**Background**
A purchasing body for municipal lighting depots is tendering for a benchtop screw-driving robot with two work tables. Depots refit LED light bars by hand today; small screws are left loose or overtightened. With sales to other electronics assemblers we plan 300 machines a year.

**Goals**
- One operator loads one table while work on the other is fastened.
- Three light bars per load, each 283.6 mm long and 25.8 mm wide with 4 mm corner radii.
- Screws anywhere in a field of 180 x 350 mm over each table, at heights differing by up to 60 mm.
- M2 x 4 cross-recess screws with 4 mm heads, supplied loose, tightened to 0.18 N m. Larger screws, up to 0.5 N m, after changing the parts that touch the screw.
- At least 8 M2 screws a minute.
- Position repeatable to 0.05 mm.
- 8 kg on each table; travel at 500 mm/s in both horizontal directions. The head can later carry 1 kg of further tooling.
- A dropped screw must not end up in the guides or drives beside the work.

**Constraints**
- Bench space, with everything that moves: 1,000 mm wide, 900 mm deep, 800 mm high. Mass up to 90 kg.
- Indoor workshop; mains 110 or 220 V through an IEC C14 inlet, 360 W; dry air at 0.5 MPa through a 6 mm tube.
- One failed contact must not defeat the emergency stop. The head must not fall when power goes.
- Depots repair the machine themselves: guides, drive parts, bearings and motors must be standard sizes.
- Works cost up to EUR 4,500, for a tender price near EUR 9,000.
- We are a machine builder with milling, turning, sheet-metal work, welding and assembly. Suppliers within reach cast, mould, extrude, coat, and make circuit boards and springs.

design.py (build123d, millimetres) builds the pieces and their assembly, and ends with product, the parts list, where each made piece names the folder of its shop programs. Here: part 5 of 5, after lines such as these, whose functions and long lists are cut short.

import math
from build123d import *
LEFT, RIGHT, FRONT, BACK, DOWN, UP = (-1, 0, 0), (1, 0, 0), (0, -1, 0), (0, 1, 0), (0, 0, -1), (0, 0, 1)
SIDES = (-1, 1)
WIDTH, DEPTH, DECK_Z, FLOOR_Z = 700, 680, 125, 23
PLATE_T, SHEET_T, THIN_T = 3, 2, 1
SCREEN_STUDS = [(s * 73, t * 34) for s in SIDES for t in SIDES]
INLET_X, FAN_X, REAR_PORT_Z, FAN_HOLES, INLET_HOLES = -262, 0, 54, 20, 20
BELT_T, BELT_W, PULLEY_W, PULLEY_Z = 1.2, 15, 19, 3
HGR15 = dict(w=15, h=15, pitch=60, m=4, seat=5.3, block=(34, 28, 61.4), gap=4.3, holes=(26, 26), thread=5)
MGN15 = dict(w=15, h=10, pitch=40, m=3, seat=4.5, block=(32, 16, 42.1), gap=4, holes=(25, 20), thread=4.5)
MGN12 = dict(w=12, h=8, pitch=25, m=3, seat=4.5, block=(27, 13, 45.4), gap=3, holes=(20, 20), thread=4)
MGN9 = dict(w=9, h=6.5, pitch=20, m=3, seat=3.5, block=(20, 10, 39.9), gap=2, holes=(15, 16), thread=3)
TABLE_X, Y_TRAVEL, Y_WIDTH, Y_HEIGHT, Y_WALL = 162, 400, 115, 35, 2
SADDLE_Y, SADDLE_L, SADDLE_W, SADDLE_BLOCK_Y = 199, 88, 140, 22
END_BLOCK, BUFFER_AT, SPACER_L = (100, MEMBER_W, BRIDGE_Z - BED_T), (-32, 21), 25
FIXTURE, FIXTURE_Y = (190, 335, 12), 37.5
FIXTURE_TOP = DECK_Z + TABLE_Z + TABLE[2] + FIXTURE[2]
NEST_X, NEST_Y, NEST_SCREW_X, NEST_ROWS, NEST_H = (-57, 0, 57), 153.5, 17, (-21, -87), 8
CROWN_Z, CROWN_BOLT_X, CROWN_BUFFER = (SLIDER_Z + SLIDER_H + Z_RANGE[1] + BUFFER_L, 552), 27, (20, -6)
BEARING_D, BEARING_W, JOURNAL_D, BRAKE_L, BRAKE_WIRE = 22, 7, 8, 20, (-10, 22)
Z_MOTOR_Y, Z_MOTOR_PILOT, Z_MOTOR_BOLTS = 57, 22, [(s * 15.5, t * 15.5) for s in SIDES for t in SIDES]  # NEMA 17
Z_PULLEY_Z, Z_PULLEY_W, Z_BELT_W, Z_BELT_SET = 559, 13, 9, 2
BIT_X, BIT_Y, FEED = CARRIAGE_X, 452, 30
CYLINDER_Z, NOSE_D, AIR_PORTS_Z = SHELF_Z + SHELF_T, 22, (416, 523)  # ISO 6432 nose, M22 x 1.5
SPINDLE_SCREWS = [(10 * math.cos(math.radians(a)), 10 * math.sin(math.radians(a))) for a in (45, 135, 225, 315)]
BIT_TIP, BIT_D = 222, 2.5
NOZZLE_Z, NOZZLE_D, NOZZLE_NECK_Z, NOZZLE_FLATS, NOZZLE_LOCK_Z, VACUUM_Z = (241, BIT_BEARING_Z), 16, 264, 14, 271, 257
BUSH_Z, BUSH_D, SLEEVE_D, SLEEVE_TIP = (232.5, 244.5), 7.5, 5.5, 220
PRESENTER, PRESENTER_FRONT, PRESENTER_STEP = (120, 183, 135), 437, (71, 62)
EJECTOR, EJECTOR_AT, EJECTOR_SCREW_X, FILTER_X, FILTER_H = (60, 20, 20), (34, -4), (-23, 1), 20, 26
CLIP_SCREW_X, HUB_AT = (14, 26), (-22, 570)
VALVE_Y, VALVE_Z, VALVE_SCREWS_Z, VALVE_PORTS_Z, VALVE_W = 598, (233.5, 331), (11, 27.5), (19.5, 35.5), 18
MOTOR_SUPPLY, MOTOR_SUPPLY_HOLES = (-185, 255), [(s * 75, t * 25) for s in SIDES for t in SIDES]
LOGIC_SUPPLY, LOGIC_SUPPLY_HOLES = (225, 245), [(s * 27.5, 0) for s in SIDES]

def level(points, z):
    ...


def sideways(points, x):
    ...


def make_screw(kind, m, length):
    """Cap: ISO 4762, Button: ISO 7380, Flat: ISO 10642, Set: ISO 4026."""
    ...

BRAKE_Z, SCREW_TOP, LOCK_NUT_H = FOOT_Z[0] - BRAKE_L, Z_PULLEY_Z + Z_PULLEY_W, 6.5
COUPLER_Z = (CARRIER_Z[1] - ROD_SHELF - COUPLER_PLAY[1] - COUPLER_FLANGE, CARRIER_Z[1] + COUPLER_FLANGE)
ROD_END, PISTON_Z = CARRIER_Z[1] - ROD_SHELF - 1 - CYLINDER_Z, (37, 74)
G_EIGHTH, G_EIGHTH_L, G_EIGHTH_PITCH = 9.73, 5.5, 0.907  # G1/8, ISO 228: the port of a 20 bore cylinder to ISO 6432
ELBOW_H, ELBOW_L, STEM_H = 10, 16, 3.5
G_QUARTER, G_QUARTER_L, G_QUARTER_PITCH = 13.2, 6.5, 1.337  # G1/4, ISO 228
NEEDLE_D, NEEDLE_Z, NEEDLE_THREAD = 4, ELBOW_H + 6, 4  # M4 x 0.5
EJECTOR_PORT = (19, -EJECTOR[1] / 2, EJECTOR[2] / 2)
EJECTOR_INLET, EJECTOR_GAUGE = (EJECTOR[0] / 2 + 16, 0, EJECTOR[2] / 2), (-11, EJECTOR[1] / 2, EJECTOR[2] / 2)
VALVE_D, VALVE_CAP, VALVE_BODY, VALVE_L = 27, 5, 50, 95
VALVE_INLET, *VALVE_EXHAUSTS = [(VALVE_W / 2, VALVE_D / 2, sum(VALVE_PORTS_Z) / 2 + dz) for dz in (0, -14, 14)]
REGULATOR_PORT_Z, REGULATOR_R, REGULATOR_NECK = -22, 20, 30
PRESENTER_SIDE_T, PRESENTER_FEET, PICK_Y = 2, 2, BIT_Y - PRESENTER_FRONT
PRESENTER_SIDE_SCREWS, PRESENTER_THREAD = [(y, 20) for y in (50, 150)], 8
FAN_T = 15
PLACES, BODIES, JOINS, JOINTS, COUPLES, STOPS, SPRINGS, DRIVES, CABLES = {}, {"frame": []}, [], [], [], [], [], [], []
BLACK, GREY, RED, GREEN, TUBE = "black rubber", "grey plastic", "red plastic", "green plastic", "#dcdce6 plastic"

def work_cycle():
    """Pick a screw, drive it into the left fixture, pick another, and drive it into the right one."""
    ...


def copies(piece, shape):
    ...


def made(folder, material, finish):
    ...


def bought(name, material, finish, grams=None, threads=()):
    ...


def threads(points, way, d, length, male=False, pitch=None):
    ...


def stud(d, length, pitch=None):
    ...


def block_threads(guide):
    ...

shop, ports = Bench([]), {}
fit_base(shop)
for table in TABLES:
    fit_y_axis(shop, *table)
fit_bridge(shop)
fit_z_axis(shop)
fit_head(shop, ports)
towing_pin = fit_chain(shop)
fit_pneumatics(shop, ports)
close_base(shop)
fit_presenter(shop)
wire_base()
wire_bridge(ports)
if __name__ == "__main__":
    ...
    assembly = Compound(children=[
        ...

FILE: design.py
        *copies("Cap screw M3x16", make_screw("Cap", 3, 16)),  # Cap screw M3x16
        *copies("Cap screw M3x20", make_screw("Cap", 3, 20)),  # Cap screw M3x20
        *copies("Cap screw M3x25", make_screw("Cap", 3, 25)),  # Cap screw M3x25
        *copies("Cap screw M4x6", make_screw("Cap", 4, 6)),  # Cap screw M4x6
        *copies("Cap screw M4x10", make_screw("Cap", 4, 10)),  # Cap screw M4x10
        *copies("Cap screw M4x12", make_screw("Cap", 4, 12)),  # Cap screw M4x12
        *copies("Cap screw M4x16", make_screw("Cap", 4, 16)),  # Cap screw M4x16
        *copies("Cap screw M4x20", make_screw("Cap", 4, 20)),  # Cap screw M4x20
        *copies("Cap screw M4x30", make_screw("Cap", 4, 30)),  # Cap screw M4x30
        *copies("Cap screw M4x40", make_screw("Cap", 4, 40)),  # Cap screw M4x40
        *copies("Cap screw M5x14", make_screw("Cap", 5, 14)),  # Cap screw M5x14
        *copies("Cap screw M5x30", make_screw("Cap", 5, 30)),  # Cap screw M5x30
        *copies("Cap screw M5x40", make_screw("Cap", 5, 40)),  # Cap screw M5x40
        *copies("Cap screw M6x30", make_screw("Cap", 6, 30)),  # Cap screw M6x30
        *copies("Cap screw M6x40", make_screw("Cap", 6, 40)),  # Cap screw M6x40
        *copies("Flat screw M3x8", make_screw("Flat", 3, 8)),  # Flat screw M3x8
        *copies("Flat screw M3x12", make_screw("Flat", 3, 12)),  # Flat screw M3x12
        *copies("Flat screw M4x10", make_screw("Flat", 4, 10)),  # Flat screw M4x10
        *copies("Flat screw M4x16", make_screw("Flat", 4, 16)),  # Flat screw M4x16
        *copies("Set screw M3x3", make_screw("Set", 3, 3)),  # Set screw M3x3
        *copies("Set screw M4x5", make_screw("Set", 4, 5)),  # Set screw M4x5
    ])

    ALU, PROFILE, STEEL, ZINC = "aluminium 6061-T6", "aluminium 6063-T6", "steel DC01", "galvanised steel DX51D"
    WHITE, BRIGHT, BLUE, DARK = "#e4e4de paint", "aluminium", "#3548c0 plastic", "#26272b plastic"
    HARD, CASE = "bearing steel 100Cr6", "aluminium 5052-H32"
    STANDARDS = {"Cap": ("ISO4762", "blackened steel"), "Button": ("ISO7380", "stainless steel"), "Flat": ("ISO10642", "stainless steel"), "Set": ("ISO4026", "blackened steel")}
    product = {
        "name": "Twin-table screw-driving robot",
        "yearly": 300,
        "pieces": {
            "Left side profile": made("left_side_profile", PROFILE, BRIGHT),
            "Right side profile": made("right_side_profile", PROFILE, BRIGHT),
            "Front cross member": made("front_cross_member", PROFILE, BRIGHT),
            "Rear cross member": made("rear_cross_member", PROFILE, BRIGHT),
            "Middle cross member": made("middle_cross_member", PROFILE, BRIGHT),
            "Floor member": made("floor_member", PROFILE, BRIGHT),
            "Y bed": made("y_bed", PROFILE, BRIGHT),
            "Y cover": made("y_cover", PROFILE, BRIGHT),
            "Left post": made("left_post", PROFILE, BRIGHT),
            "Right post": made("right_post", PROFILE, BRIGHT),
            "Beam": made("beam", PROFILE, BRIGHT),
            "Beam cover": made("beam_cover", PROFILE, BRIGHT),
            "Z housing": made("z_housing", PROFILE, BRIGHT),
            "Console bar": made("console_bar", PROFILE, BRIGHT),
            "Left side sheet": made("left_side_sheet", STEEL, WHITE),

            "Right side sheet": made("right_side_sheet", STEEL, WHITE),
            "Console": made("console", STEEL, WHITE),
            "Rear panel": made("rear_panel", STEEL, WHITE),
            "Deck half": made("deck_half", STEEL, "#cbcbd3 paint"),
            "Deck lid": made("deck_lid", STEEL, "#cbcbd3 paint"),
            "Floor": made("floor", ZINC, "zinc steel"),
            "Electrical plate": made("electrical_plate", ZINC, "zinc steel"),
            "Y end plate": made("y_end_plate", CASE, BRIGHT),
            "Left post cap": made("left_post_cap", CASE, BRIGHT),
            "Right post cap": made("right_post_cap", CASE, BRIGHT),
            "Z cover": made("z_cover", CASE, BRIGHT),
            "Clamp plate": made("clamp_plate", STEEL, "zinc steel"),
            "Z flag": made("z_flag", STEEL, "zinc steel"),
            "Belt guard": made("belt_guard", STEEL, "zinc steel"),
            "Chain bracket": made("chain_bracket", STEEL, "zinc steel"),
            "Bearing retainer": made("bearing_retainer", STEEL, "zinc steel"),
            "Presenter plate": made("presenter_plate", ALU, BRIGHT),
            "Idler fork": made("idler_fork", ALU, BRIGHT),
            "Belt clamp": made("belt_clamp", ALU, BRIGHT),
            "End block": made("end_block", ALU, BRIGHT),
            "Saddle": made("saddle", ALU, BRIGHT),
            "Table": made("table", ALU, BRIGHT),
            "X carriage": made("x_carriage", ALU, BRIGHT),
            "Z cap": made("z_cap", ALU, BRIGHT),
            "Z foot block": made("z_foot_block", ALU, BRIGHT),
            "Z head block": made("z_head_block", ALU, BRIGHT),
            "Z slider": made("z_slider", ALU, BRIGHT),
            "Tool plate": made("tool_plate", ALU, BRIGHT),
            "Cylinder bracket": made("cylinder_bracket", ALU, BRIGHT),
            "Spindle carrier": made("spindle_carrier", ALU, BRIGHT),
            "Nozzle holder": made("nozzle_holder", ALU, BRIGHT),
            "Fixture": made("fixture", "phenolic laminate", "#c9702c plastic"),
            "Locating block": made("locating_block", "phenolic laminate", "#c9702c plastic"),
            "Idler spacer": made("idler_spacer", "stainless steel 303", "stainless steel"),
            "Nozzle": made("nozzle", "stainless steel 303", "stainless steel"),
            "Bit holder": made("bit_holder", "stainless steel 303", "stainless steel"),
            "Guide bush": made("guide_bush", "phosphor bronze", "nickel"),
            "Nozzle sleeve": made("nozzle_sleeve", "stainless steel 303", "stainless steel"),
            "Nozzle spring": made("nozzle_spring", "spring steel", "steel"),
            "Controller": made("controller", "FR4", "green plastic"),
            "Clinch nut M3": {"bought": "CLINCH M3"},
            "Clinch nut M4": {"bought": "CLINCH M4"},
            "Earth stud": {"bought": "STUD M4x10"},
            "Standoff": {"bought": "STANDOFF M3x8"},
            "Nut M3": {"bought": "ISO4032 M3"},
            "Nut M4": {"bought": "ISO4032 M4"},
            "Lock nut": bought("precision lock nut M8 x 1, with locking screw", "steel C45", "blackened steel", None, threads([(0, 0, 0)], UP, JOURNAL_D, LOCK_NUT_H, pitch=1)),
            "Rod nut": {"bought": "ISO4035 M8"},
            "Idler pin": {"bought": "ISO2338 5x26"},
            "Dowel": {"bought": "ISO2338 5x16"},
            "Short dowel": {"bought": "ISO2338 5x12"},
            "Long dowel": {"bought": "ISO2338 5x40"},
            "Large dowel": {"bought": "ISO2338 6x16"},
            "Idler bearing inner": {"bought": "BEARING 625"},
            "Idler bearing outer": {"bought": "BEARING 625"},
            "Foot bearing inner": {"bought": "BEARING 608"},
            "Foot bearing outer": {"bought": "BEARING 608"},
            "Bit bearing inner": bought("ball bearing 687 ZZ, 7 x 14 x 5", HARD, "steel"),
            "Bit bearing outer": bought("ball bearing 687 ZZ, 7 x 14 x 5", HARD, "steel"),
            "O ring": {"bought": "ORING 2.5x1"},
            "Thrust bearing inner": bought("angular contact ball bearing 708 AC, 8 x 22 x 7, sealed", HARD, "steel"),
            "Thrust bearing outer": bought("angular contact ball bearing 708 AC, 8 x 22 x 7, sealed", HARD, "steel"),
            "Shim": bought("shim ring 5 x 8 x 0.3", "spring steel", "steel"),
            "Foot": bought("rubber machine foot 30 x 23, M8 stud", "rubber NR", BLACK, 30, stud(8, 14)),
            "Buffer": bought("polyurethane buffer 10 x 15, 90 Shore A, M4 stud", "TPU", BLACK, 2, stud(4, 8)),
            "Long buffer": bought("polyurethane buffer 10 x 20, 90 Shore A, M4 stud", "TPU", BLACK, 2.5, stud(4, 8)),
            "Buffer spacer": bought("hexagon spacer M4 x 25, male and female", "brass C360", "brass", None, stud(4, 8) + threads([(0, 0, SPACER_L)], DOWN, 4, 10)),
            "Stop pin": bought("stop bolt 8 x 12, steel core in polyurethane, M4 stud", "TPU", BLACK, 3, stud(4, 7)),
            "X rail": bought("linear guide HGR15 x 660 with two HGH15CA blocks", HARD, "steel", 950),
            "X block": bought("linear guide HGR15 x 660 with two HGH15CA blocks", HARD, "steel", 180, block_threads(HGR15)),
            "Y rail": bought("linear guide MGN15 x 500 with two MGN15C blocks", HARD, "steel", 530),
            "Y block": bought("linear guide MGN15 x 500 with two MGN15C blocks", HARD, "steel", 59, block_threads(MGN15)),
            "Z rail": bought("linear guide MGN12 x 150 with one MGN12H block", HARD, "steel", 97),
            "Z block": bought("linear guide MGN12 x 150 with one MGN12H block", HARD, "steel", 54, block_threads(MGN12)),
            "Feed rail": bought("linear guide MGN9 x 95 with one MGN9H block", HARD, "steel", 36),
            "Feed block": bought("linear guide MGN9 x 95 with one MGN9H block", HARD, "steel", 26, block_threads(MGN9)),
            "Motor": bought("closed-loop stepper motor 57 x 56, 1.2 N m, 3 A, 1000-line encoder", STEEL, "black paint", 680),
            "Motor rotor": bought("closed-loop stepper motor 57 x 56, 1.2 N m, 3 A, 1000-line encoder", STEEL, "steel", 230),
            "Z motor": bought("closed-loop stepper motor 42 x 58, 0.6 N m, 2 A, 1000-line encoder", STEEL, "black paint", 430, threads(level(Z_MOTOR_BOLTS, 0), DOWN, 3, 5)),
            "Z motor rotor": bought("closed-loop stepper motor 42 x 58, 0.6 N m, 2 A, 1000-line encoder", STEEL, "steel", 120),
            "Pulley": bought("timing pulley HTD 3M, 24 teeth, for 15 mm belt, bore 8", ALU, BRIGHT, None, threads([(0, 4, PULLEY_W / 2)], BACK, 4, 6)),
            "Idler": bought("toothed idler HTD 3M, 24 teeth, for 15 mm belt, seats for two 625 bearings", ALU, BRIGHT),
            "Z motor pulley": bought("timing pulley HTD 3M, 24 teeth, for 9 mm belt, bore 5", ALU, BRIGHT, None, threads([(0, 2.5, Z_PULLEY_W / 2)], BACK, 4, 6)),
            "Z screw pulley": bought("timing pulley HTD 3M, 24 teeth, for 9 mm belt, bore 6", ALU, BRIGHT, None, threads([(0, 3, Z_PULLEY_W / 2)], BACK, 4, 6)),
            "Y belt": bought("open timing belt HTD 3M-15, steel cords, cut 1035 long", "TPU", BLACK),
            "X belt": bought("open timing belt HTD 3M-15, steel cords, cut 1305 long", "TPU", BLACK),
            "Z belt": bought("timing belt HTD 186-3M-9", "rubber CR", BLACK),
            "Home switch": bought("slotted optical switch 24 V, NPN, 5 mm slot", "PBT-GF30", DARK, 3),
            "Ball screw": bought("ball screw 12 x 20, 265 long, with flanged nut", HARD, "steel", 184, threads([(0, 0, CROWN_Z[1] - BRAKE_Z)], UP, JOURNAL_D, Z_PULLEY_Z - CROWN_Z[1], True, 1)),
            "Ball nut": bought("ball screw 12 x 20, 265 long, with flanged nut", HARD, "steel", 150),
            "Brake": bought("permanent-magnet power-off brake, 32 x 20, 24 V 6 W, 0.4 N m", STEEL, "black paint", 90),
            "Brake disc": bought("permanent-magnet power-off brake, 32 x 20, 24 V 6 W, 0.4 N m", STEEL, "steel", 7),
            "Spindle": bought("brushless gear motor 24 x 62, 36 V 30 W, Hall sensors, planetary gearbox 25:1", "stainless steel 303", "stainless steel", 140, threads(level(SPINDLE_SCREWS, 0), UP, 2, 4)),
            "Spindle shaft": bought("brushless gear motor 24 x 62, 36 V 30 W, Hall sensors, planetary gearbox 25:1", HARD, "steel", 7),
            "Bit": bought("screwdriver bit PH0, 4 mm shank, 45 long, hardened", "tool steel O1", "steel"),
            "Cylinder": bought("round air cylinder, 20 bore, 50 stroke, magnetic piston, rubber cushions, G1/8 ports, 0.5 to 10 bar", "stainless steel 304", "stainless steel", 130, stud(NOSE_D, 16, 1.5) + threads([(0, -12, z - CYLINDER_Z) for z in AIR_PORTS_Z], BACK, G_EIGHTH, G_EIGHTH_L + 1, pitch=G_EIGHTH_PITCH)),
            "Piston rod": bought("round air cylinder, 20 bore, 50 stroke, magnetic piston, rubber cushions, G1/8 ports, 0.5 to 10 bar", "stainless steel 304", "chrome", 55, threads([(0, 0, ROD_END)], UP, 8, 16, True)),
            "Rod coupler": bought("floating joint for a cylinder rod M8, spool type", "steel C45", "nickel", None, threads([(0, 0, 0)], UP, 8, COUPLER_Z[1] - COUPLER_Z[0])),
            "Nose nut": bought("cylinder nut M22 x 1.5", STEEL, "zinc steel", None, threads([(0, 0, 0)], UP, NOSE_D, 7, pitch=1.5)),
            "Reed switch": bought("cylinder reed switch 24 V", "PA6", "grey plastic"),
            "Reed band": {**bought("sensor band clamp for a 20 bore cylinder", "stainless spring steel 301", "stainless steel"), "flexible": True},
            "Cable tie": {**bought("cable tie 2.5 x 150", "PA6", "white plastic"), "flexible": True},
            "Tube tie": {**bought("cable tie 2.5 x 100", "PA6", "white plastic"), "flexible": True},
            "Speed valve": bought("push-in speed valve G1/8, 6 mm tube", "PBT-GF30", DARK, None, threads([(0, 0, NEEDLE_Z)], DOWN, NEEDLE_D, NEEDLE_Z - ELBOW_H, False, 0.5)),
            "Speed valve stem": bought("push-in speed valve G1/8, 6 mm tube", "brass C360", "nickel", None, stud(G_EIGHTH, G_EIGHTH_L, G_EIGHTH_PITCH)),
            "Speed valve needle": bought("push-in speed valve G1/8, 6 mm tube", "brass C360", "nickel", None, threads([(0, 0, NEEDLE_Z)], DOWN, NEEDLE_D, NEEDLE_THREAD, True, 0.5)),
            "Speed valve collar": bought("push-in speed valve G1/8, 6 mm tube", "acetal (POM)", BLUE),
            "Elbow": bought("push-in elbow M5, 6 mm tube", "PBT-GF30", DARK, None, stud(5, 3.5)),
            "Elbow collar": bought("push-in elbow M5, 6 mm tube", "acetal (POM)", DARK),
            "Small elbow": bought("push-in elbow M5, 4 mm tube", "PBT-GF30", DARK, None, stud(5, 3.5)),
            "Small elbow collar": bought("push-in elbow M5, 4 mm tube", "acetal (POM)", BLUE),
            "Nozzle elbow": bought("push-in elbow M3, 4 mm tube", "PBT-GF30", DARK, None, stud(3, 3.5)),
            "Nozzle elbow collar": bought("push-in elbow M3, 4 mm tube", "acetal (POM)", BLUE),
            "Large elbow": bought("push-in elbow G1/4, 6 mm tube", "PBT-GF30", DARK),
            "Large elbow stem": bought("push-in elbow G1/4, 6 mm tube", "brass C360", "nickel", None, stud(G_QUARTER, G_QUARTER_L, G_QUARTER_PITCH)),
            "Large elbow collar": bought("push-in elbow G1/4, 6 mm tube", "acetal (POM)", BLUE),
            "Straight fitting": bought("push-in fitting M5, 6 mm tube", "brass C360", "nickel", None, stud(5, 3.5)),
            "Straight fitting collar": bought("push-in fitting M5, 6 mm tube", "acetal (POM)", BLUE),
            "Y piece": bought("push-in Y piece, 6 mm to twice 4 mm", "PBT-GF30", DARK),
            "Y piece collar": bought("push-in Y piece, 6 mm to twice 4 mm", "acetal (POM)", BLUE),
            "Y piece small collar": bought("push-in Y piece, 6 mm to twice 4 mm", "acetal (POM)", BLUE),
            "Ejector": bought("vacuum ejector with silencer, 1 mm nozzle, 0.5 MPa", ALU, BRIGHT, 55, threads([(x, 0, EJECTOR[2]) for x in CLIP_SCREW_X], DOWN, 3, 5) + threads([EJECTOR_PORT], BACK, 5, 6) + threads([EJECTOR_GAUGE], FRONT, 5, 6)),
            "Ejector nozzle": bought("vacuum ejector with silencer, 1 mm nozzle, 0.5 MPa", "brass C360", "brass", 18, threads([EJECTOR_INLET], LEFT, 5, 8)),
            "Vacuum switch": bought("vacuum switch 24 V, NPN, M5", "PA6", DARK, None, stud(5, 3.5)),
            "Filter clip": bought("clip for in-line filter", "acetal (POM)", "white plastic"),
            "Vacuum filter": bought("in-line vacuum filter, 6 mm tube", "PC", "white plastic"),
            "Valve": bought("solenoid valve 5/2, direct-acting, 0 to 0.7 MPa, M5 ports, 24 V 2.5 W", ALU, BRIGHT, 60, threads([(VALVE_W / 2, -VALVE_D / 2, z) for z in VALVE_PORTS_Z], BACK, 5, 6) + threads([VALVE_INLET, *VALVE_EXHAUSTS], FRONT, 5, 6)),
            "Valve coil": bought("solenoid valve 5/2, direct-acting, 0 to 0.7 MPa, M5 ports, 24 V 2.5 W", "PA6", DARK, 55),
            "Valve cap": bought("solenoid valve 5/2, direct-acting, 0 to 0.7 MPa, M5 ports, 24 V 2.5 W", "PA6", DARK),
            "Feed regulator": bought("miniature pressure regulator, relieving, 0.02 to 0.2 MPa, with gauge, 4 mm push-in ports", "PBT-GF30", DARK, 45),
            "Silencer": bought("flat sintered silencer M5", "brass C360", "brass", None, stud(5, 3.5)),
            "Port plug": bought("blanking plug M5", "brass C360", "brass", None, stud(5, 3.5)),
            "Regulator": bought("filter-regulator G1/4, 0.05 to 0.85 MPa, with gauge", "aluminium A380", "black paint", 190, threads([(0, 0, 0)], UP, REGULATOR_NECK, 12, True, 1.5) + [t for s in SIDES for t in threads([(0, s * REGULATOR_R, REGULATOR_PORT_Z)], (0, -s, 0), G_QUARTER, 8, pitch=G_QUARTER_PITCH)]),
            "Regulator bowl": bought("filter-regulator G1/4, 0.05 to 0.85 MPa, with gauge", "PC", "#cdb5a5 plastic"),
            "Gauge": bought("filter-regulator G1/4, 0.05 to 0.85 MPa, with gauge", STEEL, "black paint", 55),
            "Gauge stem": bought("filter-regulator G1/4, 0.05 to 0.85 MPa, with gauge", "brass C360", "brass"),
            "Regulator nut": bought("regulator ring nut M30 x 1.5", "PA6", "#b02a3a plastic", None, threads([(0, 0, 0)], UP, REGULATOR_NECK, 6, pitch=1.5)),
            "Regulator bracket": bought("regulator wall bracket", STEEL, "black paint"),
            "Chain link": bought("drag chain, 21 x 31 inside, pitch 33, with end brackets", "PA6-GF30", "#2e3036 plastic"),
            "Chain anchor": bought("drag chain, 21 x 31 inside, pitch 33, with end brackets", "PA6-GF30", "#2e3036 plastic"),
            "Chain towing end": bought("drag chain, 21 x 31 inside, pitch 33, with end brackets", "PA6-GF30", "#2e3036 plastic"),
            "Presenter case": bought("automatic screw presenter with indexing disc, 24 V 12 W", STEEL, "#dededa paint", 2300, [t for s in SIDES for t in threads(sideways(PRESENTER_SIDE_SCREWS, s * (PRESENTER[0] / 2 - PRESENTER_SIDE_T)), (-s, 0, 0), 3, PRESENTER_THREAD)]),
            "Presenter left side": bought("automatic screw presenter with indexing disc, 24 V 12 W", STEEL, "black paint", 290),
            "Presenter right side": bought("automatic screw presenter with indexing disc, 24 V 12 W", STEEL, "black paint", 290),
            "Presenter lid": bought("automatic screw presenter with indexing disc, 24 V 12 W", "acrylic", "#5d5b66 plastic"),
            "Presenter knob": bought("automatic screw presenter with indexing disc, 24 V 12 W", "ABS", DARK),
            "Presenter display": bought("automatic screw presenter with indexing disc, 24 V 12 W", "PC", "#3a5fa8 plastic"),
            "Presenter escapement": bought("automatic screw presenter with indexing disc, 24 V 12 W", "stainless steel 304", "stainless steel"),
            "Presenter sensor": bought("automatic screw presenter with indexing disc, 24 V 12 W", "PC", BLUE),
            "Screen bezel": bought("touchscreen 5.7 inch, 24 V 5 W, RS-232", "ABS", "#3560ad plastic", 25, threads(level(SCREEN_STUDS, 0), DOWN, 3, 7, True)),
            "Screen": bought("touchscreen 5.7 inch, 24 V 5 W, RS-232", "ABS", "#4a4e5a plastic", 280),
            "Stop collar": bought("emergency stop button 22 mm, latching, two normally closed contacts, 10 A", "zinc", "chrome", 25, stud(22, 14, 1)),
            "Stop mushroom": bought("emergency stop button 22 mm, latching, two normally closed contacts, 10 A", "PC", "#c8323c plastic"),
            "Stop contacts": bought("emergency stop button 22 mm, latching, two normally closed contacts, 10 A", "PA6 V0", DARK, 30, threads([(0, 0, -SHEET_T)], DOWN, 22, 12, pitch=1)),
            "Start collar": bought("push button 22 mm, normally open, 10 A", "zinc", "chrome", 25, stud(22, 14, 1)),
            "Start cap": bought("push button 22 mm, normally open, 10 A", "PC", "#2f7566 plastic"),
            "Start contacts": bought("push button 22 mm, normally open, 10 A", "PA6 V0", DARK, 30, threads([(0, 0, -SHEET_T)], DOWN, 22, 12, pitch=1)),
            "Power switch": bought("latching power switch 16 mm, square, 250 V 5 A", "PA6 V0", DARK, None, stud(16, 12, 1)),
            "Power cap": bought("latching power switch 16 mm, square, 250 V 5 A", "PC V0", "#3fb45a plastic"),
            "Power switch nut": bought("latching power switch 16 mm, square, 250 V 5 A", "PA6 V0", DARK, None, threads([(0, 0, 0)], UP, 16, 3, pitch=1)),
            "Mains inlet": bought("mains inlet IEC C14 with filter and 8 A slow fuse, 250 V", "PA6 V0", DARK, 65),
            "Fan": bought("fan 50 x 15, 24 V 2 W", "PBT-GF30 V0", DARK, 26, threads([(s * FAN_HOLES, t * FAN_HOLES, 0) for s in SIDES for t in SIDES], UP, 3, FAN_T)),
            "Motor supply": bought("enclosed power supply 110/220 V to 36 V 9.7 A, 350 W", CASE, BRIGHT, 760, threads(level(MOTOR_SUPPLY_HOLES, 0), UP, 4, 5)),
            "Logic supply": bought("enclosed power supply 110/220 V to 24 V 3.2 A, 75 W", CASE, BRIGHT, 300, threads(level(LOGIC_SUPPLY_HOLES, 0), UP, 3, 5)),
            "Stepper drive": bought("closed-loop stepper drive 24 to 48 V, 5.6 A peak, with enable input", CASE, "black paint", 280),
            "Spindle drive": bought("brushless servo drive 36 V, 8 A peak, torque and speed control, turn counter, RS-232, enable input", CASE, "black paint", 130),
            "Terminal strip": bought("terminal strip, 6 ways, 250 V 15 A", "PBT-GF30 V0", DARK, 40),
            "Stop relay": bought("power relay with force-guided contacts, 24 V coil, 16 A at 48 V DC", "PBT-GF30 V0", "grey plastic", 45),
            "Charging resistor": bought("aluminium-clad resistor 22 ohm 25 W", ALU, "brass", 14),
            "Mains relay": bought("power relay, two poles, 250 V 30 A, coil 100 to 240 V AC", "PBT-GF30 V0", DARK, 90),
            "Earth bar": bought("earth terminal bar, 12 ways", "brass C360", "brass"),
            "Toothed washer": bought("toothed lock washer DIN 6798 M4", "spring steel", "zinc steel"),
            "Cable bush": bought("open grommet bush for a 10 mm hole", "PA6", DARK),
            "Long cable bush": bought("open grommet bush for a 10 mm hole, 6 long", "PA6", DARK),
            "Grommet": bought("rubber grommet for a 10 mm hole", "rubber CR", BLACK),
            "Duct grommet": bought("rectangular cable grommet 33 x 38", "TPE", BLACK),
            "Cap grommet": bought("rectangular cable grommet 33 x 15", "TPE", "grey plastic"),
            "Earth lug": bought("earth ring terminal M4", "copper", "tin"),
            "Sensor hub": bought("sensor distributor, 4 x M8 sockets, 24 V", "PBT-GF30", "yellow plastic", 20),
            **{name: {"bought": f"{STANDARDS[name.split()[0]][0]} {name.split()[2]}", "finish": STANDARDS[name.split()[0]][1]} for name in PLACES if " screw M" in name},
        },
        "bodies": BODIES,
        "joins": JOINS,
        "joints": JOINTS,
        "stops": STOPS,
        "springs": SPRINGS,
        "loops": [towing_pin],
        "couples": COUPLES,
        "drives": DRIVES,
        "tools": [
            {"on": "Bit-1", "at": [BIT_X, BIT_Y, BIT_TIP], "payload_kg": 1},
            *({"on": f"Fixture-{k + 1}", "at": [s * TABLE_X, SADDLE_Y + FIXTURE_Y, FIXTURE_TOP], "payload_kg": 8} for k, s in enumerate(SIDES)),
        ],
        # Mains, 110 or 220 V, 360 W, 5.5 A at most: inlet (8 A slow fuse) > terminal strip > mains relay (30 A) > both supplies (1 mm2); the power switch carries only the relay's coil.
        #   The motor supply has a selector for the voltage.
        # Earth: from the inlet to the rear panel's stud and to the earth bar, which is screwed into bare threads of the frame. From the bar, one lead a way, to both supplies
        #   and to a stud of its own on floor, electrical plate, console and each side sheet, deck half and lid. No more than 36 V leaves the base.
        # 36 V, 9.7 A, from the motor supply: two stop relays in series (16 A) > terminal strip > four stepper drives and the spindle drive (1 mm2 each).
        #   The first relay charges the drives through 22 ohm (1.6 A); the second bridges the resistor half a second later.
        #   Y1, Y2 and X motors, 3 A, and Z motor, 2 A: each from its own drive (5.6 A peak), by a motor cable and an encoder cable.
        #   Spindle, 4 A peak: from the spindle drive (8 A peak), windings and Hall sensors in one cable; the drive holds the torque by its current.
        # 24 V, 3.2 A, from the logic supply: controller (fused 2 A, 1.4 A drawn) > screen, fan, presenter, home switches and the head's hub; 5 V for the logic is made on it.
        # Stop circuit, two channels: 24 V > the mushroom's first contact > both relay coils, Z brake and valves; 5 V > its second contact > the enable inputs of all five drives.
        #   Pressing it disables and cuts the drives, lets the brake close and the bit rise. The controller sees the rail drop, and picks the relays up again only after Start,
        #   and only if their mirror contacts show that both had opened.
        # Controller: buffered step and direction, and alarm, to each stepper drive; RS-232 to the screen and to the spindle drive (torque, speed and direction for each screw of a
        #   program; turns counted), which also signals torque reached; outputs for both relays, brake, two valves and presenter;
        #   inputs for four home switches, Start, the mirror contacts, the vacuum switch, the cylinder's reed switch and the presenter's ready signal.
        # Air, 0.5 MPa: filter-regulator > valve > ejector, and > feed regulator (0.12 MPa) > valve > cylinder. Vacuum: ejector > filter > Y piece > nozzle > sleeve.
        "cables": CABLES,
        "order": shop.steps,
        "show": work_cycle(),
        "carries": [{"on": [f"Fixture-{k}"], "newtons": 80} for k in (1, 2)],
        "spec": {
            "grams": 80000, "volts": 220, "watts": 360, "size": [None, DEPTH, None],
            "loads": [{"on": "Bit-1", "newtons": 157, "way": UP}, {"on": "Fixture-1", "newtons": 157, "way": DOWN, "at": [-TABLE_X, SADDLE_Y + FIXTURE_Y + NEST_Y, FIXTURE_TOP]}],
            "flows": [{"of": "air", "bar": 0.8, "in": [BIT_X, BIT_Y, SLEEVE_TIP + 1], "out": [BIT_X + NOZZLE_FLATS / 2, BIT_Y, VACUUM_Z], "bore": 1}],
        },
    }
